Hand-over note after the visit to a facility-services group (hotels, clinics, exhibition halls)

They rent out reception, serving, disinfection and cleaning as one package, and want one matching set of machines from one supplier. A set is five robots and two charging docks: a guide with a screen face and two arms for gestures, two tray robots, a UV-C disinfection tower, and a floor cleaner that sweeps and damp-mops in one pass. Volume is 1,000 sets a year. We should build a set for no more than 22,000 euros.

**Buildings.** Indoors, on hard floors and short carpet, with ramps of 1 in 20 and sills of 5 mm. Every robot must pass a 700 mm clear doorway, and door closers and signs that hang at 1.9 m. A set must weigh under 320 kg for their van. No robot may tip on a 10 degree slope, empty or loaded.

**Work**
- Tray robots: four levels, 10 kg on each, at 1 m/s. Guests take things from the sides and the back.
- Guide: holds 0.3 kg in a hand, and can face a visitor while it moves aside.
- Tower: at least 400 W of UV-C lamps, 3 hours on a charge. The lamps must go out when somebody comes near, and also when the sensing fails.
- Cleaner: at least 4 litres of water.
- Guide, tower and cleaner: 0.7 m/s.

**Power.** All robots run at 25.6 V, which their workshops are equipped for. Either dock must take any robot, from a 230 V socket, and fill it within 5 hours.

**Safety.** Emergency stop to ISO 13850 on every robot. Switched off, a robot must stay put on the ramp, yet one person must be able to roll it out of an escape route.

**Upkeep.** The site's own staff change lamps and cleaning wear parts without tools.

## Design

**What the buildings and loads ask**

The heaviest case on wheels is a full tray robot: about 55 kg plus 40 kg of goods. On a 1 in 20 ramp it needs 95 × 9.81 × 0.05 = 47 N, plus about 19 N of rolling resistance. The tower, at about 79 kg, needs less but stands tallest. The guide is widest, because its arms hang beside its body.

**Two kinds of base**

The guide must move aside while it faces a visitor, so it gets three omni wheels, 120 degrees apart. Each has a 4 Nm gearmotor. At 76 mm radius, two of them push forward with 2 × 4 / 0.076 × cos 30° = 91 N, and the guide needs about 40 N on the ramp.

The same base under all five robots would save variety. But omni rollers cost about 4% of the weight in rolling resistance, so a full tray robot would need 47 + 37 = 84 N of those 91 N, which leaves next to nothing for speeding up. Tray robots, tower and cleaner therefore get two 170 mm hub motors with built-in parking brakes, and four casters. The ramp takes 66 N × 0.085 m / 2 = 2.8 Nm per wheel, of 7 Nm rated.

**Keeping the drive wheels on the floor**

With fixed axles, a 5 mm sill under a tray robot's front casters would lift its drive wheels by about 2.6 mm, and they would spin. So each hub motor sits on a swing arm that moves 6 degrees, or 10 mm at the wheel, each way. The tray robot's spring gives about 65 N. Its lever is 152 mm against the wheel's 100, which makes 99 N; with the weight of motor and arm, the wheel presses down with about 137 N. Tower and cleaner get a 2.2 mm wire instead of 2.3, for about 120 N, so that their casters stay loaded.

**Four levels open on three sides**

Posts at four corners would carry the trays most simply, but block the guests' reach. Instead, two aluminium uprights of 30 × 44 mm stand at the front, and three trays reach back from them; the base's top is the fourth level. A tray's 100 N acts 218 mm behind the bracket's screws. The two 2 mm steel webs, 42 mm deep less their holes, see about 25 MPa. The guide's spine is cut from the same extrusion, which saves a die.

**Lamps under 1.9 m**

Eight 55 W lamps, 895 mm long, stand round an aluminium column and give 440 W; the tower is 1,650 mm high. Lamps of 1,200 mm would make it 1,955 mm. Eight 6 W lamps under two hinged side covers treat the floor nearby. The covers' acrylic windows show the glow but stop UV-C, so the covers open for work. A cover of about 1.5 kg needs 1.5 × 9.81 × 0.18 = 2.6 Nm of its servo's 6.

With ballast losses and electronics the tower draws about 600 W, so its 2,560 Wh, less the 5% kept in reserve, last about 4 hours. Four infrared detectors hang under the cap. Their contacts are closed only while they have power and see nobody, and they form one loop. A person, a cut lead or a dead detector opens it, and the lamp contactor drops until the operator starts again.

**Arms and head**

Each arm has five servos. Held out level with 0.3 kg in the hand, it loads the shoulder with about 3.6 Nm: 1.2 from the payload, 1.2 from the three lower servos, the rest from hand, covers and plates. The two shoulder servos give 6 Nm each. The elbow needs about 1.3 Nm of 3, and the twist no more. Nearly all of the head's moving mass lies in front of its axis: about 1.5 kg, 50 mm out, or 0.74 Nm of its servo's 3.

**Brushing and mopping over sills**

A roller on fixed bearings would lose the floor in hollows and press hard on sills. Ours floats in a steel cradle, 6 mm down and 9 up, and its weight presses the bristles down with an estimated 8 N. That costs about 0.15 Nm of the gearmotor's 0.5. The mop is lowered by a 150 N actuator through two springs of 16 N each, and can rise 12 mm. The electrics hang under the lower deck, which shelters them from spilt water.

**Stop, hold and roll away**

The stop button breaks the drive contactor's coil directly. The hub motors' brakes then close: 2 × 8 Nm / 0.085 m = 188 N. The tyres grip with about 160 N of that, against 47 N on the ramp.

On the guide, rolling resistance alone would set about 18 N against the ramp's pull of 22. So its three gearmotors have spring brakes of 0.1 Nm, which hold 0.1 × 24 / 0.076 = 32 N at each wheel through the 24:1 gears; no wheel has to take more than 15. They are kept weak because a hard stop could tip the guide, and stops at speed are to be tested. The brakes are 30 mm long and leave about 12 mm between the motors' rear ends. That is too little to slide a motor into its bracket there, so the two go in together and are screwed on from below.

Holding the yellow button beside the stop button opens a robot's brakes from a reserve outlet of the battery, even with the robot off.

**One dock for all**

Five chargers would burden the cost aim. Two identical docks have a long charging head that reaches past the tower's bumper. Their strips are live only while both are pressed. The tower's 100 Ah pack sets the charger's 25 A.

**Processes at 1,000 sets**

- Floor plates, decks and brackets are laser-cut, and bent where needed: no dies, and changes stay cheap. The cleaner's decks are aluminium to save mass.
- Shells are injection-moulded. Thermoforming has cheaper tools, but every window would be trimmed and every screw well added. Moulding asks for draft, and walls mostly of 2.5 to 4 mm. M4 holes far apart are mostly 5 mm or more, to take the scatter in shrinkage.
- The tower's hood, cap and side covers are ASA, which stands light better than ABS.
- The water tank is a closed hollow, so it is rotation-moulded in one piece.
- Column, uprights and axle clamps are extrusions; deck posts are cut from hexagon bar.
- Motors, servos, casters, batteries, sensors and lamps are bought.

**Looms, building and service**

Electronics hang on one rack pattern, with one base board, in all robots. Looms climb column, spine or uprights through bushed holes. Arm cables run from servo to servo, through hollow outputs where the joint twists.

Each robot is built upward from its floor plate: wheels and casters, posts, deck with electronics, then shells. The floor plate unscrews from below and bares the electrics. A main lamp is pushed down 35 mm into its sprung holder and tilted out. The roller drops out after one thumb screw, and the mop pulls out sideways. Then four more thumb screws free the suction lip with its frame. Set screws in the side brushes would need a key, so a snap ring in each hub grips a groove in the motor's shaft, and the brush pulls off downward.

**Check against the brief**

- Doorway 700 mm: met with arms hanging and side covers shut; the guide is widest at 627 mm. Height 1.9 m: met, 1,650 mm.
- Mass 320 kg: met, 283 kg.
- Tipping at 10 degrees: to be tested. Estimates are 14.5 for the guide, 15.6 for the tower, 21 for the cleaner and about 17 for a full tray robot. A tray robot that is empty, or loaded only on its upper trays, has still to be reckoned. The guide's three-wheel base costs it stability.
- 10 kg on each level: brackets are lightly stressed; moulded trays and deck are to be tested. Reach from the sides and the back: met.
- Speed: met, 1.2 m/s for tray robots, 1.0 for the guide, 0.8 for the others. All robots creep at 0.3 m/s over floor that their cameras have not seen.
- Ramp: drive met. Holding when off: met, by the hub motors' brakes and by the guide's, with 32 N at a wheel against 15. Short carpet: to be tested.
- Sills of 5 mm: missed from standstill by a full tray robot, the tower and the guide. The tray robot's front casters need about 250 N and the tower's over 200, and their tyres grip with about 160 and 140. The same sum is still owed for the cleaner with a full tank. The guide's front wheel meets a sill with rollers of 9.4 mm radius, which takes far more than its 91 N. Crossing at speed is to be tested. Tray robots and tower need larger casters, to be sized together with the wheel springs; they cost room in the base, and where they move inward, tipping must be reckoned again. For the guide only another base would do: can the buyer keep sills off its routes?
- 0.3 kg in a hand: the arm carries it, but the fingers are fixed and cannot grip, so holding is missed. The hand needs a longer, sprung thumb, whose pivot and spring have to be worked out, and a test must show that it grips 0.3 kg. Moving aside while facing a visitor: met.
- UV-C: met, 440 W from the main lamps, about 4 hours. Shut-off near people: to be tested. Shut-off when the sensing fails: shown for lost power and cut leads, but not for a detector's contact or a lamp contactor that sticks closed. That takes a second, monitored channel, which has to be worked out.
- Water: met, about 5 litres. Sweeping and mopping in one pass: met, the roller runs 83 mm ahead of the mop.
- 25.6 V and 230 V: met. Either dock: the sizes fit all robots, but a tray robot's shell stops less than 2 mm from the dock's, so docking is to be tested, and the charging head made longer if they touch. Charging: about 4.3 hours by estimate, to be tested.
- ISO 13850: to be assessed. Servos have no brakes, so arms and side covers may sink when power goes. They need servos with brakes that hold the load but let a caught hand push free; their torque, and the room under the arms' tight covers, have to be worked out.
- Rolling away by hand: to be tested.
- No tools: met for main lamps, roller, side brushes, suction lip, mop and filter. The small lamps are to be tested.
- Cost: not costed, so the 22,000 euros stay open until a priced parts list is drawn up. Shared docks, board, hub motors and extrusion, and frames without dies, serve it.

Other weak spots: ASA's life under UV-C is unproven: samples must be aged under the lamps, and the parts coated or their material changed if it turns brittle. Only tower and cleaner have downward floor sensors; guide and tray robots rely on their cameras at stairs. Both must get the same sensors, which must see an edge far enough ahead of the wheels to stop. Looking straight down from the guide's bowl, they would see it about 27 mm ahead, and a stop from 0.3 m/s takes up to 40; beside a tray robot's wheels there is no room for them. Tilted places, and their leads, have to be worked out. The tower's battery comes out only after side covers, deck cover and hood are moved.

The model that follows doesn't yet have the larger casters, the sprung thumb, the servos with brakes, the added floor sensors and the second channel for the lamps' shut-off. I hold back its release until all of them are in, the sums and tests left open above are done, and the question of the guide's sills is settled.

design.py (build123d, millimetres) builds the pieces and their assembly, and ends with product, the parts list, where each made piece names the folder of its shop programs. Its other words: bodies: what moves as one, the first standing still; joins: how the copies of a body hold; joints: a tree, each at 0 in the pose drawn; stops: copies that meet at the end of a range; couples: gears, screws, belts and cables; rolls: how it runs on the floor; springs: their two ends; cables: drawn only; order: each copy with the way it comes from, and how far; show: about six seconds of the product at work; along: threaded on before the wire is fixed; carries: the load of its use; yearly: how many are made in a year; spec: the ratings, loads, sizes and flows of such a product; drives: what moves each axis; tools: tool points with their payload. Part 1 of 6:

FILE: design.py
"""Five commercial service robots: a guide, two tray robots, a UV-C tower and a floor cleaner; one tray robot is docked, and the cleaner stands before a second dock."""

import math
from collections import defaultdict
from contextlib import contextmanager
from functools import cache
from types import SimpleNamespace

from build123d import *


# Where each robot stands: x, y and its turn. In its own frame it faces -y.
STANDS = {"guide": (-1730, 35, 0), "tray 1": (-867, 72, 0), "tower": (0, 0, 6), "tray 2": (1635, -45, -52), "cleaner": (3275, 70, 0)}

UP, DOWN, FRONT, BACK, RIGHT = (0, 0, 1), (0, 0, -1), (0, -1, 0), (0, 1, 0), (1, 0, 0)
SIDES = (1, -1)
CLEAR = {3: 3.4, 4: 4.5, 5: 5.5, 6: 6.6, 8: 9}  # clearance holes
SHELL_HOLE, COLUMN_HOLE = 5, 5.4  # for M4 screws far apart in a moulding, whose shrinkage varies
PITCH = {3: 0.5, 4: 0.7, 5: 0.8, 6: 1, 8: 1.25}
THICK, WALL, THIN = 3.5, 3, 2.5  # walls of the tower's hood, and of large and small mouldings
DRAFT = math.tan(math.radians(1))
GLUE, LEAD_IN = 0.05, 0.5  # bond line, and chamfer at a bore
ON_BASE = (Align.CENTER, Align.CENTER, Align.MIN)


# ---------------------------------------------------------------- sketches and features
def four(x, y):
    return [(x, y), (-x, y), (-x, -y), (x, -y)]


def pair(x, y=0):
    return [(x, y), (-x, y)]


def polar(r, angle):
    return (r * math.cos(math.radians(angle)), r * math.sin(math.radians(angle)))


def around(r, count, first=0):
    return [polar(r, first + 360 * k / count) for k in range(count)]


def moved(spots, x=0, y=0, turn=0):
    return [(x + v.X, y + v.Y) for v in (Vector(*p).rotate(Axis.Z, turn) for p in spots)]


def facing(origin, z, x=None):
    """A place whose z, and x if given, point those ways."""
    return Plane(origin, x_dir=x, z_dir=z).location


def figure(points):
    """A face through corners (x, y); a third number rounds that corner."""
    with BuildSketch() as sketch:
        with BuildLine():
            FilletPolyline(*[p[:2] for p in points], radius=[p[2] if len(p) > 2 else 0 for p in points], close=True)
        make_face()
    return sketch.sketch


def inset(points, wall):
    """The open line through those corners, moved to its left by wall; its radii follow."""
    ways = [(Vector(*b[:2]) - Vector(*a[:2])).normalized() for a, b in zip(points, points[1:])]
    out = []
    for p, a, b in zip(points, ways[:1] + ways, ways + ways[-1:]):
        q = Vector(*p[:2]) + Vector(0, 0, 1).cross(a + b) * (wall / (1 + a.dot(b)))
        out.append((q.X, q.Y, max(p[2] - math.copysign(1, a.cross(b).Z) * wall, 0) if len(p) > 2 else 0))
    return out


def folded(points, t):
    """The section of a bent sheet: one face runs through the points, the metal lies to their left, bends have radius t."""
    left = [(Vector(*b) - Vector(*a)).cross(Vector(*c) - Vector(*b)).Z > 0 for a, b, c in zip(points, points[1:], points[2:])]
    face = [points[0], *((*p, 2 * t if outer else t) for p, outer in zip(points[1:], left)), points[-1]]
    return figure(face + inset(face, t)[::-1])


def swept(points, core=(0, 0)):
    """The half section (r, z) carried round a rectangle of half sizes core; round the z axis if there is none."""
    a, b = core
    with BuildPart() as part:
        section = Plane.XZ * figure(points)
        if not a and not b:
            revolve(section, Axis.Z)
        else:
            for k, (corner, run) in enumerate(zip(four(a, b), (2 * b, 2 * a, 2 * b, 2 * a))):
                start = Pos(*corner) * Rot(0, 0, 90 * k) * section
                revolve(start, Axis((*corner, 0), UP), 90)
                if run:
                    extrude(start, run, dir=Vector(FRONT).rotate(Axis.Z, 90 * k))
            if a and b:
                low, high = sorted(p[1] for p in points if abs(p[0]) < 1e-6)
                with Locations((0, 0, low)):
                    Box(2 * a, 2 * b, high - low, align=ON_BASE)
    return part.part


def pod(profile, core=(0, 0), wall=0):
    """A shell's skin, from its profile (r, z) that runs from the rim up to the axis; with wall, the room inside it."""
    line = inset(profile, wall)
    (r0, z0, _), (r1, z1, _) = line[:2]
    rim = profile[0][1] - (wall > 0)
    return swept([(0, rim), (r0 + (r1 - r0) * (rim - z0) / (z1 - z0), rim), *line[1:]], core)


def radius_at(profile, z):
    """The radius of a profile's first, straight stretch at that height."""
    (r0, z0, *_), (r1, z1, *_) = profile[:2]
    return r0 + (r1 - r0) * (z - z0) / (z1 - z0)


def well(r, floor, core=(0, 0), wall=0, reach=120, edge=0.5):
    """A drafted recess that is open upward; with wall, the plastic round it too."""
    return swept([(0, floor - wall), (r + wall, floor - wall, edge + wall), (r + wall + reach * DRAFT, floor + reach), (0, floor + reach)], core)


def cups(spots, under, inside, r=4.8):
    """Cuts screw wells whose floors, THIN thick, stand on the height under: from a skin, or from the room inside it."""
    with Locations(*spots):
        add(well(r, under + THIN, wall=THIN if inside else 0), mode=Mode.SUBTRACT)


def port(place, w, h, r, reach=110):
    """A drafted window: w x h at place, and wider outward along its z. Side cores have this shape."""
    return place * well(r, -8, (w / 2 - r, h / 2 - r), reach=reach, edge=0)


def holes(d, spots, plane=Plane.XY, depth=2000):
    """Cuts holes, depth to each side of the plane."""
    with Locations(plane), Locations(*spots):
        Hole(d / 2, depth)


def lead_ins(d, at, plane, half):
    """Chamfers both mouths of a bore, which lie half to each side of the plane."""
    for s in SIDES:
        with Locations(plane), Locations(facing((*at, s * half), (0, 0, s))):
            CounterSinkHole(d / 2, d / 2 + LEAD_IN, LEAD_IN + 0.5, 90)


def tapped(d, spots, plane, depth):
    """Cuts blind tapped holes, drilled three pitches deeper than the thread."""
    holes(d, spots, plane, depth)
    holes(round(d - PITCH[d], 1), spots, plane, depth + 3 * PITCH[d])


def threads(d, spots, plane, depth):
    """The list of a bought unit's tapped holes."""
    ends = [[tuple(plane.from_local_coords((*p, z))) for z in (0, -depth)] for p in spots]
    return [{"male": False, "d": d, "pitch": PITCH[d], "from": a, "to": b} for a, b in ends]


def block(x, y, z, mode=Mode.ADD):
    """A box between those limits."""
    with Locations((x[0], y[0], z[0])):
        Box(x[1] - x[0], y[1] - y[0], z[1] - z[0], align=Align.MIN, mode=mode)


def rod(d, z0, z1, at=(0, 0), mode=Mode.ADD):
    with Locations((*at, z0)):
        Cylinder(d / 2, z1 - z0, align=ON_BASE, mode=mode)


def slab(w, h, r, z0, z1, at=(0, 0), mode=Mode.ADD):
    """A plate with round corners, between two heights."""
    extrude(Pos(*at, z0) * figure([(*p, min(r, w / 2 - 0.01, h / 2 - 0.01)) for p in four(w / 2, h / 2)]), z1 - z0, dir=UP, mode=mode)


def turned(points):
    """Revolves a half section (r, z) about z."""
    revolve(Plane.XZ * figure(points), Axis.Z)


# ---------------------------------------------------------------- the build list: places, bodies, joints and order
PLACES, BODIES, SOCKETS, PINOUTS = defaultdict(list), {"frame": []}, {}, defaultdict(dict)  # SOCKETS: piece -> (point, way out); PINOUTS: their names
JOINS, JOINTS, STOPS, SPRINGS, COUPLES, DRIVES, TOOLS, CARRIES, CABLES, ROLLING, ORDER = ([] for _ in range(11))
now = SimpleNamespace(place=Location(), body="frame", steps=ORDER)


def point(p):
    return [round(v, 3) for v in (now.place * Pos(*p)).position]


def heading(way):
    return [round(v, 6) for v in ((now.place * Pos(*way)).position - now.place.position).normalized()]


@contextmanager
def within(place=Location(), body=None):
    """What follows is placed in that frame, and moves with that body."""
    before = now.place, now.body
    now.place, now.body = now.place * place, body or now.body
    yield
    now.place, now.body = before


@contextmanager
def aside(name, way=UP, travel=300):
    """What follows is built aside, and then comes in as one from that way."""
    outer, now.steps = now.steps, []
    yield
    outer += [{"group": name, "steps": now.steps}, {"put": ["@" + name], "from": heading(way), "travel": travel}]
    now.steps = outer


def copy_of(piece, place, body=None):
    PLACES[piece].append(now.place * place)
    name = f"{piece}-{len(PLACES[piece])}"
    BODIES.setdefault(body or now.body, []).append(name)
    return name


def put(piece, *places, way=UP, travel=150, body=None, **joined):
    """One step of assembly: copies of a piece come in from that way. glue=, press= and the like name what they are joined to."""
    names = [copy_of(piece, place, body) for place in places or [Location()]]
    now.steps.append({"put": names, "from": heading(way), "travel": travel})
    JOINS.extend([name, other, kind] for name in names for kind, other in joined.items())
    return names[0] if len(names) == 1 else names


def unit(parts, place=Location(), way=UP, travel=150, turn=0):
    """One step of assembly: the parts of a bought unit, each on its body; turn: how far its moving part stands turned."""
    names = [copy_of(piece, place * Rot(0, 0, turn if k else 0), body) for k, (piece, body) in enumerate(parts.items())]
    now.steps.append({"put": names, "from": heading(way), "travel": travel})
    return names


def put_parts(parts, travel):
    """One step of assembly: the parts (piece, place) of a bought unit that has no joint come in from above."""
    now.steps.append({"put": [copy_of(*part) for part in parts], "from": heading(UP), "travel": travel})


def comes_by(*moves):
    """The last step's way in has corners: (way, travel) for each straight move, from its place outward."""
    now.steps[-1] = {"put": now.steps[-1]["put"], "path": [[round(v * travel, 3) for v in heading(way)] for way, travel in moves]}


def fasten(screw, spots, z=0, place=Location(), body=None, sunk=0):
    """Drives screws at spots of that frame, their heads bearing at height z; sunk: the depth of their wells."""
    with within(place):
        return put(screw, *(Pos(*p, z) for p in spots), travel=int(screw.rpartition("x")[2]) + 6 + sunk, body=body)


def fasten_below(screw, spots, z):
    return fasten(screw, [(x, -y) for x, y in spots], place=Pos(0, 0, z) * Rot(180, 0, 0))


def hinge(name, at, axis, on=None, **more):
    """A joint; the body that it moves has its name."""
    JOINTS.append({"name": name, "type": "hinge", "on": on or now.body, "moves": name, "at": point(at), "axis": heading(axis), **more})
    return name


def slide(name, at, axis, on=None, **more):
    return hinge(name, at, axis, on, type="slide", **more)


def drive(joint, by, rated, peak, speed, brake=False):
    DRIVES.append({"joint": joint, "by": by, "rated": rated, "peak": peak, "speed": speed, "brake": brake})


def plug(piece, k=0, copy=-1):
    """A socket, by number or name, of a copy that is fitted: the last one unless another is named."""
    place, (at, way) = now.place.inverse() * PLACES[piece][copy], SOCKETS[piece][PINOUTS[piece].get(k, k)]
    name = f"{piece}-{copy % len(PLACES[piece]) + 1}"
    body = next(body for body, names in BODIES.items() if name in names)
    return SimpleNamespace(body=body, at=(place * Pos(*at)).position, way=(place * Pos(*way)).position - place.position)


def cable(d, colour, start, *route, bend=0, free=False):
    """A cable from plug to plug, along straight runs with round corners. It leaves each socket squarely,
    as far as its next point. A body's name in the route holds the points after it. free: it bends freely from its last corner to its plug."""
    *route, end = route
    body, corners, radius = now.body, [], 3.1 * max(d, bend)
    for item in route:
        if isinstance(item, str):
            body = item
        else:
            corners.append((body, Vector(*item)))
    first, last = ((p.body, p.at + p.way * max((corner - p.at).dot(p.way), radius + 0.3)) for p, corner in ((start, corners[0][1] if corners else start.at), (end, corners[-1][1] if corners else end.at)))
    stations = [(start.body, start.at), first, *corners[1:-1], last, (end.body, end.at)]
    through = []
    for k, ((here, a), (there, b)) in enumerate(zip(stations, stations[1:])):
        way, cut = (b - a).normalized(), min(radius, 0.49 * (b - a).length) if 0 < k < len(stations) - 2 else radius
        through.append([here, point(a + way * (cut if k else 0)), heading(way)])
        through.append([there, point(b - way * (cut if k < len(stations) - 2 else 0)), heading(way)])
    CABLES.append({"d": d, "finish": f"{colour} rubber", "through": through[:-4] + through[-1:] if free else through})


def twin(start, *route):
    """A red and a black wire, side by side."""
    for colour, shift in (("red", Vector(0.7, 0.7, 0.7)), ("black", Vector(-0.7, -0.7, -0.7))):
        ends = [SimpleNamespace(body=p.body, at=p.at + shift - p.way * shift.dot(p.way), way=p.way) for p in (start, route[-1])]
        cable(1.6, colour, ends[0], *(item if isinstance(item, str) else Vector(*item) + shift for item in route[:-1]), ends[1], bend=3)


def stand(robot):
    x, y, turn = STANDS[robot]
    return Pos(x, y) * Rot(0, 0, turn)


def copies(piece, shape):
    return [place * shape for place in PLACES[piece]]


# ---------------------------------------------------------------- screws
# Machine screws and set screws come with a locking patch on the thread (DIN 267-28)
CAP_HEADS = {3: (5.5, 2.5), 4: (7, 3), 5: (8.5, 4), 6: (10, 5), 8: (13, 6)}  # ISO 4762: head, key
CLINCH_D = 5.4  # hole for an M4 clinch nut
BUTTON_HEADS = {3: (5.7, 2), 4: (7.6, 2.5), 5: (9.5, 3), 6: (10.5, 4)}  # ISO 7380


def shank(d, length):
    turned([(0, -length), (0.39 * d, -length), (d / 2, 0.12 * d - length), (d / 2, 0), (0, 0)])


def key_socket(across, top, depth):
    extrude(Pos(0, 0, top) * figure(around(across / math.sqrt(3), 6)), depth, dir=DOWN, mode=Mode.SUBTRACT)


def make_cap_screw(d, length):
    head, key = CAP_HEADS[d]
    with BuildPart() as part:
        shank(d, length)
        turned([(0, 0), (head / 2, 0), (head / 2, 0.9 * d), (head / 2 - 0.08 * d, d), (0, d)])
        key_socket(key, d, 0.55 * d)
    return part.part


def make_button_screw(d, length):
    head, key = BUTTON_HEADS[d]
    with BuildPart() as part:
        shank(d, length)
        turned([(0, 0), (head / 2, 0), (head / 2, 0.08 * d), (0.44 * head, 0.24 * d), (0.22 * head, 0.55 * d), (0, 0.55 * d)])
        key_socket(key, 0.55 * d, 0.35 * d)
    return part.part


SUNK_HEAD, SUNK_D = 8.96, 9.2  # ISO 10642 M4, and its countersink


def make_sunk_screw(length):
    with BuildPart() as part:
        shank(4, length)
        turned([(0, 2 - SUNK_HEAD / 2), (2, 2 - SUNK_HEAD / 2), (SUNK_HEAD / 2, 0), (0, 0)])
        key_socket(2.5, 0, 1.5)
    return part.part


def make_set_screw(d, length):
    with BuildPart() as part:
        shank(d, length)
        key_socket(d / 2, 0, 0.39 * length)
    return part.part


def make_thumb_screw():
    """M4 x 10, with a low knurled head."""
    with BuildPart() as part:
        shank(4, 10)
        turned([(0, 0), (8, 0), (8, 3.5), (0, 3.5)])
    return part.part


def make_clinch_nut():
    with BuildPart() as part:
        turned([(2, -0.9), (CLINCH_D / 2, -0.9), (CLINCH_D / 2, 0), (3.95, 0), (3.95, 2), (2, 2)])
    return part.part


def clinch(sheet, spots, z):
    """Presses M4 nuts into the underside, at height z, of a sheet that is too thin to tap."""
    put("Clinch nut", *(facing((*p, z), DOWN) for p in spots), way=DOWN, travel=10, press=sheet)


WASHER_T, END_WASHER_T, DOWEL = 0.8, 2, (3, 10)


def make_washer():
    with BuildPart() as part:
        rod(9, 0, WASHER_T)
        holes(4.3, [(0, 0)])
    return part.part


def make_end_washer():
    with BuildPart() as part:
        rod(16, 0, END_WASHER_T)
        holes(4.3, [(0, 0)])
    return part.part


def make_dowel():
    r, length = DOWEL[0] / 2, DOWEL[1]
    with BuildPart() as part:
        turned([(0, 0), (r - 0.3, 0), (r, 0.3), (r, length - 0.3), (r - 0.3, length), (0, length)])
    return part.part


def make_lock_nut():
    with BuildPart() as part:
        extrude(figure(around(7.5, 6)), 6.8, dir=UP)
        holes(8, [(0, 0)])
    return part.part


def make_tapping_screw(d, length):
    with BuildPart() as part:
        turned([(0, -length), (0.4, -length), (d / 2, 0.8 * d - length), (d / 2, 0), (4, 0), (4, 2), (2.6, 3.5), (0, 3.5)])
        for x, y in ((2, 0.4), (0.4, 2)):
            block((-x, x), (-y, y), (1.6, 4), Mode.SUBTRACT)
    return part.part


# ================================================================ what the robots share
FLOOR_Z, PLATE = 23, 5  # underside of the floor plates; thickness of plates and decks
FLOOR_TOP = FLOOR_Z + PLATE
POST_FLATS, POST_CHAMFER = 16, [(7.8, 0), (9.5, 1)]  # the posts' hexagon, and (r, z) of the chamfer on its corners

# Wheel module: hub motor on a sprung swing arm
WHEEL_R, WHEEL_W, AXLE_D, AXLE_FLATS = 85, 46, 16, 14
HUB_CABLE = 7  # it leaves the axle's end with three phases of 1 mm2, the brake's pair and nine sensor cores
ARM_IN, ARM_W, ARM_H = 48, 30, 25  # the arm lies ARM_IN inside the wheel's middle
ARM_TOP = WHEEL_R - AXLE_FLATS / 2
PIVOT_Y, PIVOT_Z, PIVOT_D, BUSH_D = -100, ARM_TOP - ARM_H / 2, 10, 12
ARM_ENDS, SPRING_Y, SWING = (PIVOT_Y - 14, 68), 52, 6
CAP_HOLES, CAP_HALF, CAP_TOP = [(0, 17), (0, -17)], 26, 102
CHANNEL_GAP, CHANNEL_WALL, CHANNEL_FLOOR, CHANNEL_LONG, CHANNEL_TOP = 32.4, 4, 8, 40, 80
CHANNEL_HALF = CHANNEL_GAP / 2 + CHANNEL_WALL
CHANNEL_HOLES, CHANNEL_DOWELS = [(0, PIVOT_Y + 11), (0, PIVOT_Y - 11)], [(11, PIVOT_Y + 15), (-11, PIVOT_Y - 15)]  # the dowels set the wheel's heading
DOWEL_HOLE = 3.2  # in the floor plate; the dowels are tight in the channel only
SPRING_D, SPRING_COILS, SPRING_FITTED, SPRING_FREE = 28, 8, 66, 98
WHEEL_SPRINGS = {"Wheel spring": 2.3, "Light wheel spring": 2.2}  # wire: 140 and 120 N on a wheel; a braked tyre skids before a caster lifts
SHOULDER_R = 10  # the spring seat's sleeve ends the arm's rise
SHOULDER_Z = round(PIVOT_Z + (SPRING_Y + SHOULDER_R - PIVOT_Y) * math.tan(math.radians(SWING)) + ARM_H / 2 / math.cos(math.radians(SWING)), 1)
CLIP_GROOVE = (8, 1.05)  # DIN 6799 8

# Casters, in pairs on a bridge
CASTER_X, TRAY_CASTER_X, CASTER_H, CASTER_R, TRAIL, CASTER_CUT = 75, 120, 70, 25, 18, 92
CASTER_HOLES = four(21, 17)
BRIDGE_IN, BRIDGE_HOLE, BRIDGE_OUT, BRIDGE_W = 47, 67, 77, 56  # leg, screw and end, from a caster's axis; width
TOWER_CASTER_X, OUTRIGGER_END, OUTRIGGER_HOLES = 116, 32, four(40, 16)  # the tower's casters stand as far out as its bowl lets them swivel
BRIDGES = {CASTER_X: ("Caster bridge", pair(CASTER_X + BRIDGE_HOLE)), TRAY_CASTER_X: ("Wide caster bridge", pair(TRAY_CASTER_X + BRIDGE_HOLE)),
           TOWER_CASTER_X: ("Caster outrigger", OUTRIGGER_HOLES)}  # piece, and its screws


def make_hub_stator():
    with BuildPart() as part:
        rod(110, -11, 11)
        rod(AXLE_D, -ARM_IN - ARM_W / 2 - 3, 19)
        for s in SIDES:
            block((-10, 10), sorted((s * AXLE_FLATS / 2, s * 10)), (-80, 2 - ARM_IN + ARM_W / 2), Mode.SUBTRACT)
        rod(70, 1 - ARM_IN + ARM_W / 2, -WHEEL_W / 2 - 0.5)  # the parking brake: springs close it, and current or the lever opens it
        block((30, 50), (-4, 4), (2 - ARM_IN + ARM_W / 2, -WHEEL_W / 2 - 4))
    return part.part


def make_hub_rotor():
    half, bore = WHEEL_W / 2, AXLE_D / 2 + 0.05
    tread = [p for z in (-7, 7) for p in ((WHEEL_R, z - 1.5), (WHEEL_R - 2, z - 1), (WHEEL_R - 2, z + 1), (WHEEL_R, z + 1.5))]
    with BuildPart() as part:
        turned([(bore, -half), (30, -half), (34, 3 - half), (58, 3 - half), (62, -half), (WHEEL_R, -half, 11), *tread, (WHEEL_R, half, 11), (62, half), (58, half - 3), (36, half - 3),
                (32, half), (0, half), (0, 19.5), (bore, 19.5), (bore, 11.15), (16, 11.15), (16, 14), (56, 14), (56, -14), (16, -14), (16, -11.15), (bore, -11.15)])
    return part.part


def make_swing_arm():
    with BuildPart() as part:
        block((-ARM_W / 2, ARM_W / 2), ARM_ENDS, (ARM_TOP - ARM_H, ARM_TOP))
        holes(BUSH_D, [(PIVOT_Y, PIVOT_Z)], Plane.YZ)
        lead_ins(BUSH_D, (PIVOT_Y, PIVOT_Z), Plane.YZ, ARM_W / 2)
        holes(6, CAP_HOLES)
        holes(16, [(0, SPRING_Y)])
    return part.part


AXLE_CAP = [(-CAP_HALF, ARM_TOP + 0.5), (-8.2, ARM_TOP + 0.5), (-8.2, ARM_TOP + AXLE_FLATS), (8.2, ARM_TOP + AXLE_FLATS), (8.2, ARM_TOP + 0.5),
            (CAP_HALF, ARM_TOP + 0.5), (CAP_HALF, CAP_TOP - 2), (CAP_HALF - 2, CAP_TOP), (2 - CAP_HALF, CAP_TOP), (-CAP_HALF, CAP_TOP - 2)]


def make_axle_cap():
    with BuildPart() as part:
        extrude(Plane.YZ * figure(AXLE_CAP), ARM_W / 2, both=True)
        holes(CLEAR[6], CAP_HOLES)
    return part.part


CHANNEL_SIDE = [(CHANNEL_HALF, FLOOR_TOP), (CHANNEL_HALF, CHANNEL_TOP), (CHANNEL_GAP / 2 + 1, CHANNEL_TOP), (CHANNEL_GAP / 2, CHANNEL_TOP - 1), (CHANNEL_GAP / 2, FLOOR_TOP + CHANNEL_FLOOR)]
PIVOT_CHANNEL = [(s * x, z) for s in SIDES for x, z in CHANNEL_SIDE[::s]]


def make_pivot_channel():
    with BuildPart() as part:
        extrude(Plane.XZ.offset(-PIVOT_Y) * figure(PIVOT_CHANNEL), CHANNEL_LONG / 2, both=True)
        holes(PIVOT_D, [(PIVOT_Y, PIVOT_Z)], Plane.YZ)
        lead_ins(PIVOT_D, (PIVOT_Y, PIVOT_Z), Plane.YZ, CHANNEL_HALF)
        holes(5, CHANNEL_HOLES)
        holes(DOWEL[0], CHANNEL_DOWELS)
    return part.part


PIN_R, PIN_GROOVE = PIVOT_D / 2 - 0.02, 2 * CHANNEL_HALF + 0.6
PIVOT_PIN = [(7.5, -3), (7.5, 0), (PIN_R, 0), (PIN_R, PIN_GROOVE + 3), (PIN_R - 0.8, PIN_GROOVE + 3.8)]


def make_pivot_pin():
    with BuildPart() as part:
        turned([(0, PIVOT_PIN[0][1]), *PIVOT_PIN, (0, PIVOT_PIN[-1][1])])
        rod(PIVOT_D, PIN_GROOVE, PIN_GROOVE + CLIP_GROOVE[1], mode=Mode.SUBTRACT)
        rod(CLIP_GROOVE[0], PIN_GROOVE, PIN_GROOVE + CLIP_GROOVE[1])
    return part.part


def make_e_clip():
    with BuildPart() as part:
        rod(16, 0, 1)
        rod(CLIP_GROOVE[0], 0, 1, mode=Mode.SUBTRACT)
        block((0, 9), (-3.4, 3.4), (0, 1), Mode.SUBTRACT)
    return part.part


def make_pivot_bush():
    with BuildPart() as part:
        turned([(PIVOT_D / 2 + 0.02, -8), (BUSH_D / 2 + 0.025, -8), (BUSH_D / 2 + 0.025, 0), (9, 0), (9, 1), (PIVOT_D / 2 + 0.02, 1)])
    return part.part


SPRING_TOP = ARM_TOP + SPRING_FITTED
STUD_D, STUD_LONG = 10, 120  # ISO 7379 shoulder screw
SEAT_TOP = FLOOR_TOP + STUD_LONG
SPRING_SEAT = [(SHOULDER_R - 0.5, SHOULDER_Z), (SHOULDER_R, SHOULDER_Z + 0.5), (SHOULDER_R, SPRING_TOP), (15, SPRING_TOP), (15, SEAT_TOP)]


def make_spring_seat():
    with BuildPart() as part:
        turned([(0, SHOULDER_Z), *SPRING_SEAT, (0, SEAT_TOP)])
        holes(STUD_D + 0.2, [(0, 0)])
    return part.part


def make_spring_stud():
    with BuildPart() as part:
        shank(8, 13)
        turned([(0, 0), (STUD_D / 2, 0), (STUD_D / 2, STUD_LONG), (8, STUD_LONG), (8, STUD_LONG + 6.3), (7.3, STUD_LONG + 7), (0, STUD_LONG + 7)])
        key_socket(5, STUD_LONG + 7, 4)
    return part.part


def coil(wire, d=SPRING_D, length=SPRING_FITTED):
    with BuildPart() as part:
        rod(d, 0, length)
        rod(d - 2 * wire, 0, length, mode=Mode.SUBTRACT)
    return part.part


def make_wheel_spring():
    return coil(WHEEL_SPRINGS["Wheel spring"])


def make_light_wheel_spring():
    return coil(WHEEL_SPRINGS["Light wheel spring"])


def make_buffer():
    with BuildPart() as part:
        rod(24, 0, 7.7)
        rod(10.2, 0, 8, mode=Mode.SUBTRACT)
    return part.part


def make_caster_plate():
    with BuildPart() as part:
        slab(54, 46, 5, CASTER_H - 3, CASTER_H)
        turned([(0, 52), (8, 52), (8, 53.9), (5, 53.9), (5, 60), (17, 60), (17, CASTER_H - 3), (0, CASTER_H - 3)])
        holes(CLEAR[5], CASTER_HOLES)
    return part.part


def make_caster_fork():
    cheek = figure([(-10, 56), (-10, 46), (TRAIL - 4, CASTER_R - 9, 5), (TRAIL + 10, CASTER_R - 5, 5), (10, 56)])
    with BuildPart() as part:
        rod(36, 54, 59.95)
        rod(10.1, 54, 60, mode=Mode.SUBTRACT)
        for s in SIDES:
            extrude(Plane.YZ.offset(s * 10.7) * cheek, 2.5, dir=(s, 0, 0))
        with Locations((0, TRAIL, CASTER_R)):
            Cylinder(3, 28, rotation=(0, 90, 0))
    return part.part


def make_caster_wheel():
    with BuildPart() as part:
        revolve(Pos(0, TRAIL, CASTER_R) * figure([(-10.5, 3.05), (10.5, 3.05), (10.5, CASTER_R, 6), (-10.5, CASTER_R, 6)]), Axis((0, TRAIL, CASTER_R), RIGHT))
    return part.part


def bridge(caster_x):
    leg, end, half = caster_x + BRIDGE_IN, caster_x + BRIDGE_OUT, BRIDGE_W / 2
    line = [(s * x, z) for s in (-1, 1) for x, z in [(end, FLOOR_TOP), (leg, FLOOR_TOP), (leg, CASTER_H)][::-s]]
    outline = [(s * x, s * y) for s in SIDES for x, y in [(leg + 12, -half), (end, -10), (end, 10), (leg + 12, half)]]
    with BuildPart() as part:
        extrude(Plane.XZ * folded(line, PLATE), half, both=True)
        extrude(figure(outline), 100, dir=UP, mode=Mode.INTERSECT)
        holes(CLEAR[5], BRIDGES[caster_x][1])
        holes(5, [p for s in SIDES for p in moved(CASTER_HOLES, s * caster_x)])
    return part.part


def make_caster_bridge():
    return bridge(CASTER_X)


def make_wide_caster_bridge():
    return bridge(TRAY_CASTER_X)


def make_caster_outrigger():
    """Its middle lies on the floor plate, and its ends reach out over the casters."""
    leg, end = TOWER_CASTER_X - BRIDGE_IN, TOWER_CASTER_X + OUTRIGGER_END
    line = [(s * x, z) for s in (-1, 1) for x, z in [(end, CASTER_H), (leg, CASTER_H), (leg, FLOOR_TOP)][::-s]]
    with BuildPart() as part:
        extrude(Plane.XZ * folded(line, PLATE), BRIDGE_W / 2, both=True)
        holes(CLEAR[5], OUTRIGGER_HOLES)
        holes(5, [p for s in SIDES for p in moved(CASTER_HOLES, s * TOWER_CASTER_X)])
    return part.part


def dowel_holes(track, axle_y):
    return [p for s in SIDES for p in moved(CHANNEL_DOWELS, s * (track / 2 - ARM_IN), axle_y)]


def running_gear(track, axle_y, bridges, caster_x=CASTER_X):
    """Cuts a floor plate's openings and holes for two wheel modules and the caster bridges."""
    for s in SIDES:
        slab(2 * WHEEL_W + 10, 152, 8, 0, 50, (s * (track + WHEEL_W) / 2, axle_y), Mode.SUBTRACT)
        holes(CLEAR[5], moved(CHANNEL_HOLES, s * (track / 2 - ARM_IN), axle_y))
        holes(8, [(s * (track / 2 - ARM_IN), axle_y + SPRING_Y)])
    holes(DOWEL_HOLE, dowel_holes(track, axle_y))
    for y in bridges:
        holes(CASTER_CUT, pair(caster_x, y))
        holes(5, moved(BRIDGES[caster_x][1], 0, y))


def fit_wheels(robot, track, axle_y, speed, spring_piece="Wheel spring"):
    """Two sprung hub motors on the floor plate; gives the rotors."""
    rotors = []
    for s, side in zip(SIDES, ("left", "right")):
        with within(Pos(s * (track / 2 - ARM_IN), axle_y)):
            arm = hinge(f"{robot} {side} suspension", (0, PIVOT_Y, PIVOT_Z), RIGHT, range=[-SWING, SWING])
            wheel = hinge(f"{robot} {side} wheel", (s * ARM_IN, 0, WHEEL_R), RIGHT, on=arm)
            buffer = put("Buffer", Pos(0, SPRING_Y, FLOOR_TOP))
            with aside(f"{wheel} module"):
                put("Dowel", *(Pos(*p, FLOOR_Z + 1) for p in CHANNEL_DOWELS), way=DOWN, travel=12, press=put("Pivot channel"))
                with aside(f"{wheel} arm", travel=120), within(body=arm):
                    bar = put("Swing arm")
                    for t in SIDES:
                        put("Pivot bush", facing((t * ARM_W / 2, PIVOT_Y, PIVOT_Z), (t, 0, 0)), way=(t, 0, 0), travel=20, press=bar)
                    motor = unit({"Hub stator": arm, "Hub rotor": wheel}, facing((s * ARM_IN, 0, WHEEL_R), (s, 0, 0), BACK))
                    put("Axle cap")
                    fasten("Cap screw M6x40", CAP_HOLES, CAP_TOP)
                put("Pivot pin", facing((-s * CHANNEL_HALF, PIVOT_Y, PIVOT_Z), (s, 0, 0)), way=(-s, 0, 0), travel=60)
                put("E-clip", facing((s * (PIN_GROOVE - CHANNEL_HALF), PIVOT_Y, PIVOT_Z), (s, 0, 0), BACK), way=FRONT, travel=30)
            fasten_below("Button screw M5x12", CHANNEL_HOLES, FLOOR_Z)
            spring = put(spring_piece, Pos(0, SPRING_Y, ARM_TOP))
            seat = put("Spring seat", Pos(0, SPRING_Y))
            put("Spring stud", Pos(0, SPRING_Y, FLOOR_TOP))
            put("Lock nut", facing((0, SPRING_Y, FLOOR_Z), DOWN), way=DOWN, travel=12)
            SPRINGS.append({"copy": spring, "from": [arm, point((0, SPRING_Y, ARM_TOP))], "to": ["frame", point((0, SPRING_Y, SPRING_TOP))]})
            STOPS.extend([{"joint": arm, "at": SWING, "between": [bar, seat]}, {"joint": arm, "at": -SWING, "between": [bar, buffer]}])
            drive(wheel, motor, 7, 18, round(math.degrees(speed / WHEEL_R)), brake=True)
            ROLLING.append((robot, wheel, motor[1]))
            rotors.append((wheel, motor[1]))
    return rotors


def fit_casters(robot, bridges, caster_x=CASTER_X):
    piece, screws = BRIDGES[caster_x]
    for y, end in zip(bridges, ("front", "rear")):
        with aside(f"{robot} {end} bridge"):
            put(piece, Pos(0, y))
            for s, side in zip(SIDES, ("left", "right")):
                with within(Pos(s * caster_x, y)):
                    fork = hinge(f"{robot} {end} {side} swivel", (0, 0, 57), UP)
                    wheel = hinge(f"{robot} {end} {side} caster", (0, TRAIL, CASTER_R), RIGHT, on=fork)
                    parts = unit({"Caster plate": "frame", "Caster fork": fork, "Caster wheel": wheel}, way=DOWN, travel=80)
                    fasten_below("Button screw M5x8", CASTER_HOLES, CASTER_H - 3)
                    ROLLING.append((robot, wheel, parts[2]))
        fasten("Button screw M5x10", moved(screws, 0, y), FLOOR_TOP + PLATE)


# Posts between decks, of hexagon bar that a spanner or gripper holds
POST_THREAD, LIMITER_D = 16, 9


def post(length):
    with BuildPart() as part:
        extrude(figure(around(POST_FLATS / math.sqrt(3), 6)), length, dir=UP)
        revolve(Plane.XZ * figure([(0, 0), *POST_CHAMFER, *((r, length - z) for r, z in POST_CHAMFER[::-1]), (0, length)]), Axis.Z, mode=Mode.INTERSECT)
        for z in (0, length):
            tapped(6, [(0, 0)], Plane.XY.offset(z), POST_THREAD)
    return part.part


def fit_posts(piece, spots, z):
    put(piece, *(Pos(*p, z) for p in spots))
    fasten_below("Button screw M6x16", spots, z - PLATE)


def limiter(length):
    """A steel sleeve that takes a screw's preload off a plastic wall."""
    with BuildPart() as part:
        rod(LIMITER_D - 0.1, 0, length)
        holes(6.3, [(0, 0)])
    return part.part


# One extrusion serves as the guide's spine and as the tray robot's uprights
BEAM_W, BEAM_D, BEAM_PORTS = 30, 44, [(0, 15), (0, -15)]
BEAM = [(s * x, s * y) for s in SIDES for x, y in [(BEAM_W / 2, 1 - BEAM_D / 2), (BEAM_W / 2, BEAM_D / 2 - 1), (BEAM_W / 2 - 1, BEAM_D / 2), (1 - BEAM_W / 2, BEAM_D / 2)]]
BEAM_VOID = [(s * x, s * y) for s in SIDES for x, y in [(10, -7), (10, 7), (8, 9), (-8, 9)]]


def beam(z0, z1):
    """Extrudes the beam between two heights, and taps its screw ports."""
    extrude(Pos(0, 0, z0) * figure(BEAM), z1 - z0, dir=UP)
    extrude(Pos(0, 0, z0) * figure(BEAM_VOID), z1 - z0, dir=UP, mode=Mode.SUBTRACT)
    holes(5, BEAM_PORTS)
    for z in (z0, z1):
        holes(6, BEAM_PORTS, Plane.XY.offset(z), 20)


# Electrics. Cased units: length, width, height; then x, y and turn on the deck.
LUG, SPACER, WAYS = 3.5, 10, {"Large bush": 40, "Small bush": 32, "Long bush": 32}  # WAYS: holes for the looms
CASES = {"Motor driver": (130, 94, 32), "Computer": (104, 100, 38), "Contactor": (44, 36, 44), "Converter": (60, 40, 24), "Fuse holder": (60, 34, 26),
         "Ballast": (170, 40, 30), "Small ballast": (170, 40, 30), "Pump": (80, 44, 44), "Charger": (200, 110, 70)}
RACK = {"Motor driver": (0, 88, 0), "Computer": (-62, -72, 90), "Contactor": (-80, 15, 0), "Converter": (0, 14, 0), "Fuse holder": (84, 14, 0)}
BOARD, BOARD_AT, BOARD_HOLES, BOARD_LIFT = (100, 90, 1.6), (62, -85), four(45, 40), 7
PACK, STRAP_T, STRAP_W, STRAP_FOOT, PAD_T, PAD_GAP = (220, 130, 125), 3, 60, 24, 3, 2
LIDAR_CASE, LIDAR_HOLES, LIDAR_HEAD, LIDAR_BEAM = (68, 56, 22), [(28, 22), (-28, -22)], 54, 22
CONTACT_HOLES, CONTACT_LEVELS, STRIP = pair(20, -15), (7, 20), (48, 2, 6)
CONTACT_MID, DOCKING_PORT = sum(CONTACT_LEVELS) / 2, (76, 29)  # the port in a shell takes the dock's charging head, with 10 to each side
CAMERA_HOLES, USB_SLOT = pair(22), (16, 9)  # the slot passes a USB Type-C plug, whose overmould is 12.35 x 6.5 at most
STOP_HOLE, POWER_DEEP = 22.3, 15  # IEC 60947-5-1 panel hole


def lugs(piece, x=0, y=0, turn=0):
    return moved(pair(CASES[piece][0] / 2 + 5.5), x, y, turn)


def sockets_on_top(piece):
    """Two rows of keyed sockets."""
    length, width, height = CASES[piece]
    count = min(max(length // 16, 3), 6)
    pitch = (length - 14) // (count - 1)
    return [((pitch * (k - (count - 1) / 2), s * (width / 2 - 6.5), height - 3), UP) for s in (-1, 1) for k in range(count)]


SOCKETS.update({piece: sockets_on_top(piece) for piece in CASES})
SOCKETS["Fuse holder"] += [((x, 0, CASES["Fuse holder"][2] - 3), UP) for x, _ in pair(11.5)]  # two more studs of its negative bus

# What the sockets of these units are for, in every robot. The fuse holder's three minus studs are one bus.
PINOUTS.update({
    "Contactor": {"coil": 2, "out": 4, "in": 5},
    "Fuse holder": {"converter": 0, "driver minus": 1, "board": 2, "drives": 3, "lamps": 4, "battery plus": 5, "battery minus": 6, "lamps minus": 7},
    "Motor driver": {"brake release": 0, "plus": 1, "motor 3": 2, "minus": 3, "bus": 4, "blower speed": 5,
                     "motor 1": 6, "outlet 1": 7, "outlet 2": 8, "outlet 3": 9, "outlet 4": 10, "motor 2": 11},
    **dict.fromkeys(("Battery", "Tray battery", "Tower battery"), {"plus": 0, "minus": 1, "charge plus": 2, "charge minus": 3, "switch": 4, "reserve": 5}),
})


def cased(piece, fins=0):
    length, width, height = CASES[piece]
    with BuildPart() as part:
        slab(length + 21, min(width, 60), 3, 0, LUG)
        slab(length, width, 3, 0, height)
        for k in range(fins):
            x = (k - (fins - 1) / 2) * 7
            block((x - 2, x + 2), (-width / 4, width / 4), (height - 6, height), Mode.SUBTRACT)
        for at, _ in SOCKETS[piece]:
            extrude(Pos(*at) * figure([(-4, -4), (4, -4), (4, 2), (2, 4), (-4, 4)]), 3, dir=UP, mode=Mode.SUBTRACT)
        holes(CLEAR[4], lugs(piece))
    return part.part


def make_motor_driver():
    return cased("Motor driver", 9)


def make_computer():
    return cased("Computer", 9)


def make_contactor():
    return cased("Contactor")


def make_converter():
    return cased("Converter")


def make_fuse_holder():
    return cased("Fuse holder")


def make_base_board():
    with BuildPart() as part:
        slab(*BOARD[:2], 3, 0, BOARD[2])
        holes(3.2, BOARD_HOLES)
    return part.part


def make_board_spacer():
    with BuildPart() as part:
        rod(6, 0, BOARD_LIFT)
        holes(3.2, [(0, 0)])
    return part.part


def rack_holes(place):
    """Taps a deck for the electrics, which stand on the frame place."""
    holes(4, [p for piece, at in RACK.items() for p in lugs(piece, *at)], Plane(place))
    holes(3, moved(BOARD_HOLES, *BOARD_AT), Plane(place))


def fit_cased(piece, x, y, turn=0):
    put(piece, Pos(x, y) * Rot(0, 0, turn), travel=60)
    fasten("Button screw M4x8", lugs(piece, x, y, turn), LUG)


def fit_rack(place):
    with within(place):
        for piece, at in RACK.items():
            fit_cased(piece, *at)
        spots = moved(BOARD_HOLES, *BOARD_AT)
        put("Board spacer", *(Pos(*p) for p in spots), travel=60)
        put("Base board", Pos(*BOARD_AT, BOARD_LIFT), travel=60)
        fasten("Button screw M3x12", spots, BOARD_LIFT + BOARD[2])
        wire_rack()


def hanging(z):
    return Pos(0, 0, z) * Rot(0, 180, 0)


def pack(size, width):
    """A battery, with a groove of that width for what presses it down through foam pads."""
    with BuildPart() as part:
        slab(*size[:2], 8, 0, size[2] + STRAP_T)
        block((-width / 2 - 0.4, width / 2 + 0.4), (-200, 200), (size[2] - PAD_GAP, 300), Mode.SUBTRACT)
        with Locations((size[0] / 2, 0, size[2] - 25)):
            Box(16, 44, 16)  # keyed socket: load, charge, switch and reserve
    return part.part


def pack_sockets(size):
    return [((size[0] / 2 + 8, y, size[2] - drop), RIGHT) for y, drop in ((-15, 25), (-5, 25), (5, 25), (15, 25), (0, 20), (-10, 20))]


def strap_holes(size, width):
    return four(width / 2 - 12, size[1] / 2 + STRAP_FOOT - 7)


def strap_line(size):
    """From a strap's foot up to the battery's top edge."""
    half = size[1] / 2 + 0.5
    return [(-size[1] / 2 - STRAP_FOOT, 0), (-half, 0), (-half, size[2])]


def make_battery():
    return pack(PACK, STRAP_W)


def make_battery_clamp():
    with BuildPart() as part:
        extrude(Plane.YZ * folded([*strap_line(PACK), (-35, PACK[2])], STRAP_T), STRAP_W / 2, both=True)
        holes(CLEAR[4], strap_holes(PACK, STRAP_W)[2:])
    return part.part


def make_battery_pad():
    with BuildPart() as part:
        slab(56, 20, 2, 0, PAD_T)
    return part.part


def stick_pad(clamp, size, side=-1):
    put("Battery pad", Pos(0, side * (size[1] / 2 - 17), size[2] - PAD_T), way=DOWN, travel=20, glue=clamp)


def fasten_strap(size, width):
    put("Washer", *(Pos(*p, STRAP_T) for p in strap_holes(size, width)), travel=20)
    fasten("Button screw M4x8", strap_holes(size, width), STRAP_T + WASHER_T)


def fit_battery(place, piece="Battery"):
    with within(place):
        battery = put(piece, travel=250)
        for turn, end in ((0, "front"), (180, "rear")):
            with within(Rot(0, 0, turn)), aside(f"{end} clamp of {battery}", travel=150):
                stick_pad(put("Battery clamp"), PACK)
        fasten_strap(PACK, STRAP_W)


def make_lidar():
    with BuildPart() as part:
        slab(*LIDAR_CASE[:2], 6, -LIDAR_CASE[2], 0)
        window = [(LIDAR_HEAD / 2 - inset_r, LIDAR_BEAM + dz) for inset_r, dz in ((0, -3), (0.5, -3), (0.5, 3), (0, 3))]
        turned([(0, 0), (LIDAR_HEAD / 2, 0), *window, (LIDAR_HEAD / 2, 41, 4), (0, 41)])
        holes(3, LIDAR_HOLES, depth=8)
        holes(6, [(0, -LIDAR_CASE[2] / 2)], Plane.YZ.offset(LIDAR_CASE[0] / 2), 1)  # its socket faces sideways
    return part.part


def lidar_holes(at):
    holes(LIDAR_HEAD + 1, [at])
    holes(CLEAR[3], moved(LIDAR_HOLES, *at))


def make_spacer():
    with BuildPart() as part:
        rod(10, 0, SPACER)
        holes(4.2, [(0, 0)])
    return part.part


def fit_lidar(at, under, thickness=PLATE, lowered=False):
    """Lowered on spacers, its beam lies in the middle of a window just above the deck."""
    spots = moved(LIDAR_HOLES, *at)
    if lowered:
        put("Spacer", *(Pos(*p, under - SPACER) for p in spots), way=DOWN, travel=20)
    put("Lidar", Pos(*at, under - SPACER * lowered), way=DOWN, travel=70)
    fasten("Button screw M3x20" if lowered else "Button screw M3x10", spots, under + thickness)


def make_large_bush():
    return snap_bush(WAYS["Large bush"], PLATE)


def make_small_bush():
    return snap_bush(WAYS["Small bush"], PLATE)


def make_long_bush():
    return snap_bush(WAYS["Long bush"], TRAY_DECK_T)


def snap_bush(hole, plate):
    """Its head bears on z = 0, and two barbed tongues catch behind the plate."""
    r, grip = hole / 2, plate + 0.1
    with BuildPart() as part:
        turned([(r - 2, 2 - grip), (r - 0.1, 2 - grip), (r - 0.1, 0), (r + 2, 0), (r + 2, 1.5), (r - 2, 1.5, 1)])
        for turn in (-15, 165):
            tongue = figure([(r - 1.2, 0), (r - 0.3, 0), (r - 0.3, -grip), (r + 0.6, -grip), (r - 0.4, -grip - 3), (r - 1.2, -grip - 3)])
            revolve(Rot(0, 0, turn) * (Plane.XZ * tongue), Axis.Z, 30)
    return part.part


def fit_bushes(piece, plate, spots, z):
    put(piece, *(Pos(*p, z) for p in spots), travel=20, snap=plate)


def make_contact_block():
    with BuildPart() as part:
        block((-28, 28), (-22, -8), (0, LUG))
        block((-28, 28), (-9, -2), (0, 26))
        holes(CLEAR[4], CONTACT_HOLES)
        holes(3, [p for z in CONTACT_LEVELS for p in pair(8, z)], Plane.XZ, 10)
        holes(5, pair(18, CONTACT_MID), Plane.XZ.offset(STRIP[1]), 1)  # two infrared receivers find the dock's beacon
    return part.part


def make_contact_strip():
    """Two studs with nuts hold it on the block, and take its lead."""
    with BuildPart() as part:
        Box(*STRIP, align=(Align.CENTER, Align.MAX, Align.CENTER))
        for x, _ in pair(8):
            add(facing((x, -2, 0), FRONT) * swept([(0, 0), (1.5, 0), (1.5, 7), (3, 7), (3, 9.5), (0, 9.5)]))
    return part.part


def fit_contacts(place):
    with within(place):
        put_parts([("Contact block", Pos()), *(("Contact strip", Pos(0, 0, z)) for z in CONTACT_LEVELS)], 60)
        fasten("Button screw M4x8", CONTACT_HOLES, LUG)


def make_depth_camera():
    with BuildPart() as part:
        slab(84, 18, 9, -20, 0)
        holes(8, [(-28, 0), (-8, 0), (28, 0)], depth=0.6)
        holes(3, CAMERA_HOLES, Plane.XY.offset(-20), 7)
    return part.part


EYE_D, SONAR_D, SPOT_D = 14, 20, 10


def sensor(d):
    with BuildPart() as part:
        turned([(0, -9), (d / 2, -9), (d / 2, 0.5), (d / 2 - 2, 0.5), (d / 2 - 2.5, 0), (0, 0)])
    return part.part


def make_camera():
    return sensor(EYE_D)


def make_floor_sensor():
    return sensor(SPOT_D)


def button_thread(male, length):
    return [{"male": male, "d": 22, "pitch": 1, "from": [0, 0, 0], "to": [0, 0, -length]}]


def make_stop_button():
    with BuildPart() as part:
        turned([(0, -30), (9, -30), (9, -16), (11, -16), (11, 0), (15, 0), (15, 5), (9, 5), (9, 10), (19, 10), (19, 19, 6), (0, 19)])
    return part.part


def make_power_button():
    with BuildPart() as part:
        turned([(0, -POWER_DEEP), (9, -POWER_DEEP), (9, -12), (11, -12), (11, 0), (13, 0), (12.5, 2), (9.5, 2), (9.5, 1.4), (0, 1.4)])
    return part.part


def make_button_nut():
    with BuildPart() as part:
        extrude(figure(around(14.5, 8)), 5, dir=DOWN)
        holes(22, [(0, 0)])
    return part.part


def fit_button(piece, place, wall):
    with within(place):
        put(piece, travel=40)
        put("Button nut", Pos(0, 0, -wall), way=DOWN, travel=35)


def edge_section(r, z0, z1, out):
    return [(r, z0), (r + out, z0, 0.4 * out), (r + out, z1, 0.4 * out), (r, z1)]


# Servo module: a case, and a hollow output with a flange at each end; axis z
SERVO, SERVO_FLANGE = (51, 42, 42), 25.5
HORN_R, SERVO_STEP, LINK_T = 10.5, 11, 2.5
FACE_HOLES, HORN_HOLES, YOKE_HOLES = four(18, 13.5), around(HORN_R, 4), pair(HORN_R) + around(HORN_R, 4, 45)
SERVO_TAPS = [*((FACE_HOLES, Plane(facing((0, 0, s * SERVO[2] / 2), (0, 0, s), RIGHT))) for s in SIDES),
              *((around(SERVO_STEP, 4), Plane(facing((0, s * SERVO[1] / 2, 0), (0, s, 0), RIGHT))) for s in SIDES),
              *((pair(SERVO_STEP), Plane(facing((s * SERVO[0] / 2, 0, 0), (s, 0, 0), UP))) for s in SIDES)]
HORN_TAPS = [(around(HORN_R, 8), Plane(facing((0, 0, s * SERVO_FLANGE), (0, 0, s), RIGHT))) for s in SIDES]
YOKE_REACH, YOKE_END, LINK_HALF = 44.5, 15.5, 13  # from a yoke's axis to its back and its ends; half the width of yokes and arm plates
SERVO_RATINGS = {"Large": (6, 10), "Small": (3, 5)}


def make_servo_case():
    with BuildPart() as part:
        slab(*SERVO[:2], 8, -SERVO[2] / 2, SERVO[2] / 2)
        holes(18.1, [(0, 0)])
        for spots, plane in SERVO_TAPS:
            holes(3, spots, plane, 7)
    return part.part


def make_servo_output():
    inner = SERVO[2] / 2 + 0.15
    with BuildPart() as part:
        turned([(r, s * z) for s in (-1, 1) for r, z in [(4, SERVO_FLANGE), (15, SERVO_FLANGE), (15, inner), (9, inner)][::-s]])
        for spots, plane in HORN_TAPS:
            holes(3, spots, plane, SERVO_FLANGE - inner)
    return part.part

def fit_servo(joint, size, place, case, output, speed, way, turn=0):
    drive(joint, unit({f"{size} servo case": case, f"{size} servo output": output}, place, way, 80, turn), *SERVO_RATINGS[size], speed)


def grommet(length):
    with BuildPart() as part:
        turned([(3.2, -length), (4.65, -length), (4.65, 0), (5.6, 0), (5.6, 1), (3.2, 1)])
    return part.part


def make_grommet():
    return grommet(2.4)


def make_long_grommet():
    return grommet(PLATE)


def make_yoke():
    """Its back lies toward -x, its axis is y."""
    out = SERVO_FLANGE + LINK_T
    with BuildPart() as part:
        extrude(folded([(YOKE_END, out), (-YOKE_REACH, out), (-YOKE_REACH, -out), (YOKE_END, -out)], LINK_T), LINK_HALF, both=True)
        extrude(Plane.XZ * figure([(-50, -LINK_HALF), (YOKE_END, -LINK_HALF, 12), (YOKE_END, LINK_HALF, 12), (-50, LINK_HALF)]), 40, both=True, mode=Mode.INTERSECT)
        holes(CLEAR[3], pair(HORN_R), Plane.XZ)
        holes(CLEAR[3], YOKE_HOLES, Plane.YZ.offset(-YOKE_REACH), 5)
        holes(9, [(0, 0)], Plane.YZ.offset(-YOKE_REACH), 5)
    return part.part


def fasten_yoke(place, body):
    """Screws the legs of the yoke at place to a servo's flanges."""
    for s in SIDES:
        fasten("Button screw M3x6", pair(HORN_R), place=place * facing((0, s * (SERVO_FLANGE + LINK_T), 0), (0, s, 0), RIGHT), body=body)


def angle(foot, height, width, t):
    """Extrudes an angle bracket: its foot runs along +y on z = 0, its leg rises with its back on y = 0."""
    extrude(Plane.YZ * folded([(0, height), (0, 0), (foot, 0)], t), width / 2, both=True)


# Planetary gearmotors, face on z = 0, shaft along +z with its key or flat toward +x
# t and axis: thickness of the bracket and height of the shaft over its foot; slot: how far the motor can be set each way, for the belt's tension.
WHEEL_GEAR = SimpleNamespace(name="Wheel", d=52, long=140, shaft=12, shoulder=7, end=41, key=(4, 25), pilot=32, screw=5, holes=around(22.5, 4, 45), t=4, axis=48)
ROLLER_GEAR = SimpleNamespace(name="Roller", d=42, long=92, shaft=8, end=28, flat=3, pilot=22, screw=4, holes=around(17.5, 4, 45), slot=1.5)
GEAR_FOOT, BRACKET_T = [(-15, 22), (15, 22), (0, 46)], 4


def gearmotor(gear):
    r, bore = gear.d / 2, gear.shaft / 2 + 0.05
    with BuildPart() as part:
        turned([(0, -gear.long), (r - 3, -gear.long), (r - 3, 12 - gear.long), (r, 12 - gear.long), (r, 0), (gear.pilot / 2, 0), (gear.pilot / 2, 2), (bore, 2), (bore, -10), (9, -10), (9, -20), (0, -20)])
        holes(gear.screw, gear.holes, depth=2 * gear.screw)
    return part.part


def gearmotor_shaft(gear):
    rod(gear.shaft, -19.9, gear.end)
    rod(17.9, -19.9, -10.1)


def make_wheel_gearmotor():
    """Its rear 30 are a spring brake."""
    return gearmotor(WHEEL_GEAR)


def make_wheel_gearmotor_shaft():
    """It comes with its key, DIN 6885 4 x 4 x 25, and a centre thread, DIN 332 M4."""
    gear = WHEEL_GEAR
    with BuildPart() as part:
        gearmotor_shaft(gear)
        rod(gear.shaft + 4, 2.2, gear.shoulder)
        extrude(Plane.YZ * figure([(x, z + (gear.shoulder + gear.end) / 2, 1.9) for x, z in four(gear.key[0] / 2, gear.key[1] / 2)]), gear.shaft / 2 + 1.5, dir=RIGHT)
        holes(4, [(0, 0)], Plane.XY.offset(gear.end), 10)
    return part.part


def make_wheel_bracket():
    gear = WHEEL_GEAR
    with BuildPart() as part:
        angle(56, gear.axis + gear.d / 2 + 4, gear.d + 8, gear.t)
        holes(gear.pilot + 0.4, [(0, gear.axis)], Plane.XZ, 10)
        holes(CLEAR[gear.screw], moved(gear.holes, 0, gear.axis), Plane.XZ, 10)
        holes(5, GEAR_FOOT)
    return part.part


def make_roller_gearmotor():
    return gearmotor(ROLLER_GEAR)


def make_roller_gearmotor_shaft():
    with BuildPart() as part:
        gearmotor_shaft(ROLLER_GEAR)
        block((ROLLER_GEAR.flat, 10), (-10, 10), (4, 40), Mode.SUBTRACT)
    return part.part


def gear_place(gear):
    return facing((0, gear.t, gear.axis), FRONT, UP)


def fit_gearmotor(gear, joint):
    """A bracket on z = 0, with its motor's shaft toward -y. They come in together, and are screwed on through the floor plate."""
    with aside(f"{joint} drive"):
        put(f"{gear.name} bracket")
        parts = unit({f"{gear.name} gearmotor": "frame", f"{gear.name} gearmotor shaft": joint}, gear_place(gear), BACK, 45)
        fasten(f"Button screw M{gear.screw}x{2 * gear.t + 4}", gear.holes, gear.t, gear_place(gear))
    fasten_below("Button screw M5x10", GEAR_FOOT, -PLATE)
    return parts


# The round base of guide and tower: a white ring with a grey sensor band
RING_H, BAND_Z, BAND_T, BAND_ARC = 115, (48, 86), 1.5, 74
BASE_RING = [(258, 0), (255.9, RING_H, 5), (0, RING_H)]
RING_HOLES, ROUND_DECK_R, ROUND_FLOOR_R = around(230, 4, 45), 240, 228
BAND_R, BAND_MID = radius_at(BASE_RING, BAND_Z[0]) + GLUE, sum(BAND_Z) / 2
BAND_ANGLES = (-65, -48, -31, 0, 31, 48, 65)
BAND_SONARS = [Rot(0, 0, a) * facing((0, -radius_at(BASE_RING, BAND_MID), BAND_MID), FRONT, RIGHT) for a in BAND_ANGLES]
RING_POWER = facing((0, radius_at(BASE_RING, BAND_MID), BAND_MID), BACK, RIGHT) * Rot(math.degrees(math.atan2(BASE_RING[0][0] - BASE_RING[1][0], RING_H)), 0, 0)
SONAR_FACE, SONAR_STUB = (48, 22), 12
BAY = [(40.3, -130), (38, 0, 4), (0, 0)]  # camera bay, its back on z = 0
BAY_CORE = (87, 0)


def make_base_ring():
    with BuildPart() as part:
        add(pod(BASE_RING))
        add(pod(BASE_RING, wall=WALL), mode=Mode.SUBTRACT)
        holes(440, [(0, 0)])
        holes(SHELL_HOLE, RING_HOLES)
        for place in BAND_SONARS:
            holes(SONAR_STUB + 0.1, [(0, 0)], Plane(place), 10)
        holes(STOP_HOLE, [(0, 0)], Plane(RING_POWER), 10)
    return part.part


def make_sensor_band():
    with BuildPart() as part:
        section = figure([(BAND_R, BAND_Z[0]), (BAND_R + BAND_T, BAND_Z[0]), (BAND_R + BAND_T, BAND_Z[1]), (BAND_R, BAND_Z[1])])
        revolve(Rot(0, 0, -90 - BAND_ARC) * (Plane.XZ * section), Axis.Z, 2 * BAND_ARC)
        for place in BAND_SONARS:
            extrude(place * figure([(*p, 4) for p in four(SONAR_FACE[0] / 2 + 0.5, SONAR_FACE[1] / 2 + 0.5)]), 8, both=True, mode=Mode.SUBTRACT)
    return part.part


def make_band_sonar():
    with BuildPart() as part:
        slab(*SONAR_FACE, 4, 0.2, 2)
        rod(SONAR_STUB, -14, 0.2)
    return part.part


def fit_base_ring(robot, z):
    """Its button and sonars go in after it has passed the deck; they are plugged from below, before the bowl closes the base."""
    with within(Pos(0, 0, z)):
        with aside(f"{robot} ring", travel=800):
            ring = put("Base ring")
            put("Sensor band", glue=ring)
        fit_button("Power button", RING_POWER, WALL + 0.4)
        comes_by((tuple(-RING_POWER.z_axis.direction), POWER_DEEP), (DOWN, 200))
        for place in BAND_SONARS:
            with within(place):
                put("Band sonar", travel=30, glue=ring)
        chain(2.5, "grey", "Band sonar", range(-len(BAND_SONARS), 0))
    return ring


def docking_port(y, bowl_top):
    """The window for the dock's charging head in a bowl, which is drawn upside down."""
    return port(facing((0, y, bowl_top - FLOOR_TOP - CONTACT_MID), BACK, RIGHT), *DOCKING_PORT, 4)


def bay_window(place):
    return place * pod(BAY, BAY_CORE, -GLUE)


def bay(place, skin):
    """A black cup that lines the window at place, flush with the skin."""
    with BuildPart() as part:
        add(pod(BAY, BAY_CORE))
        add(pod(BAY, BAY_CORE, THIN), mode=Mode.SUBTRACT)
        add(place.inverse() * skin, mode=Mode.INTERSECT)
        holes(CLEAR[3], CAMERA_HOLES)
        slab(*USB_SLOT, 3, -THIN - 1, 1, mode=Mode.SUBTRACT)
    return part.part


def fit_bay(piece, place, shell):
    with within(place), aside(piece.lower(), DOWN, 90):
        put(piece, glue=shell)
        put("Depth camera", facing((0, 0, -THIN - 20), DOWN, RIGHT), way=DOWN, travel=70)
        fasten("Button screw M3x8", CAMERA_HOLES)
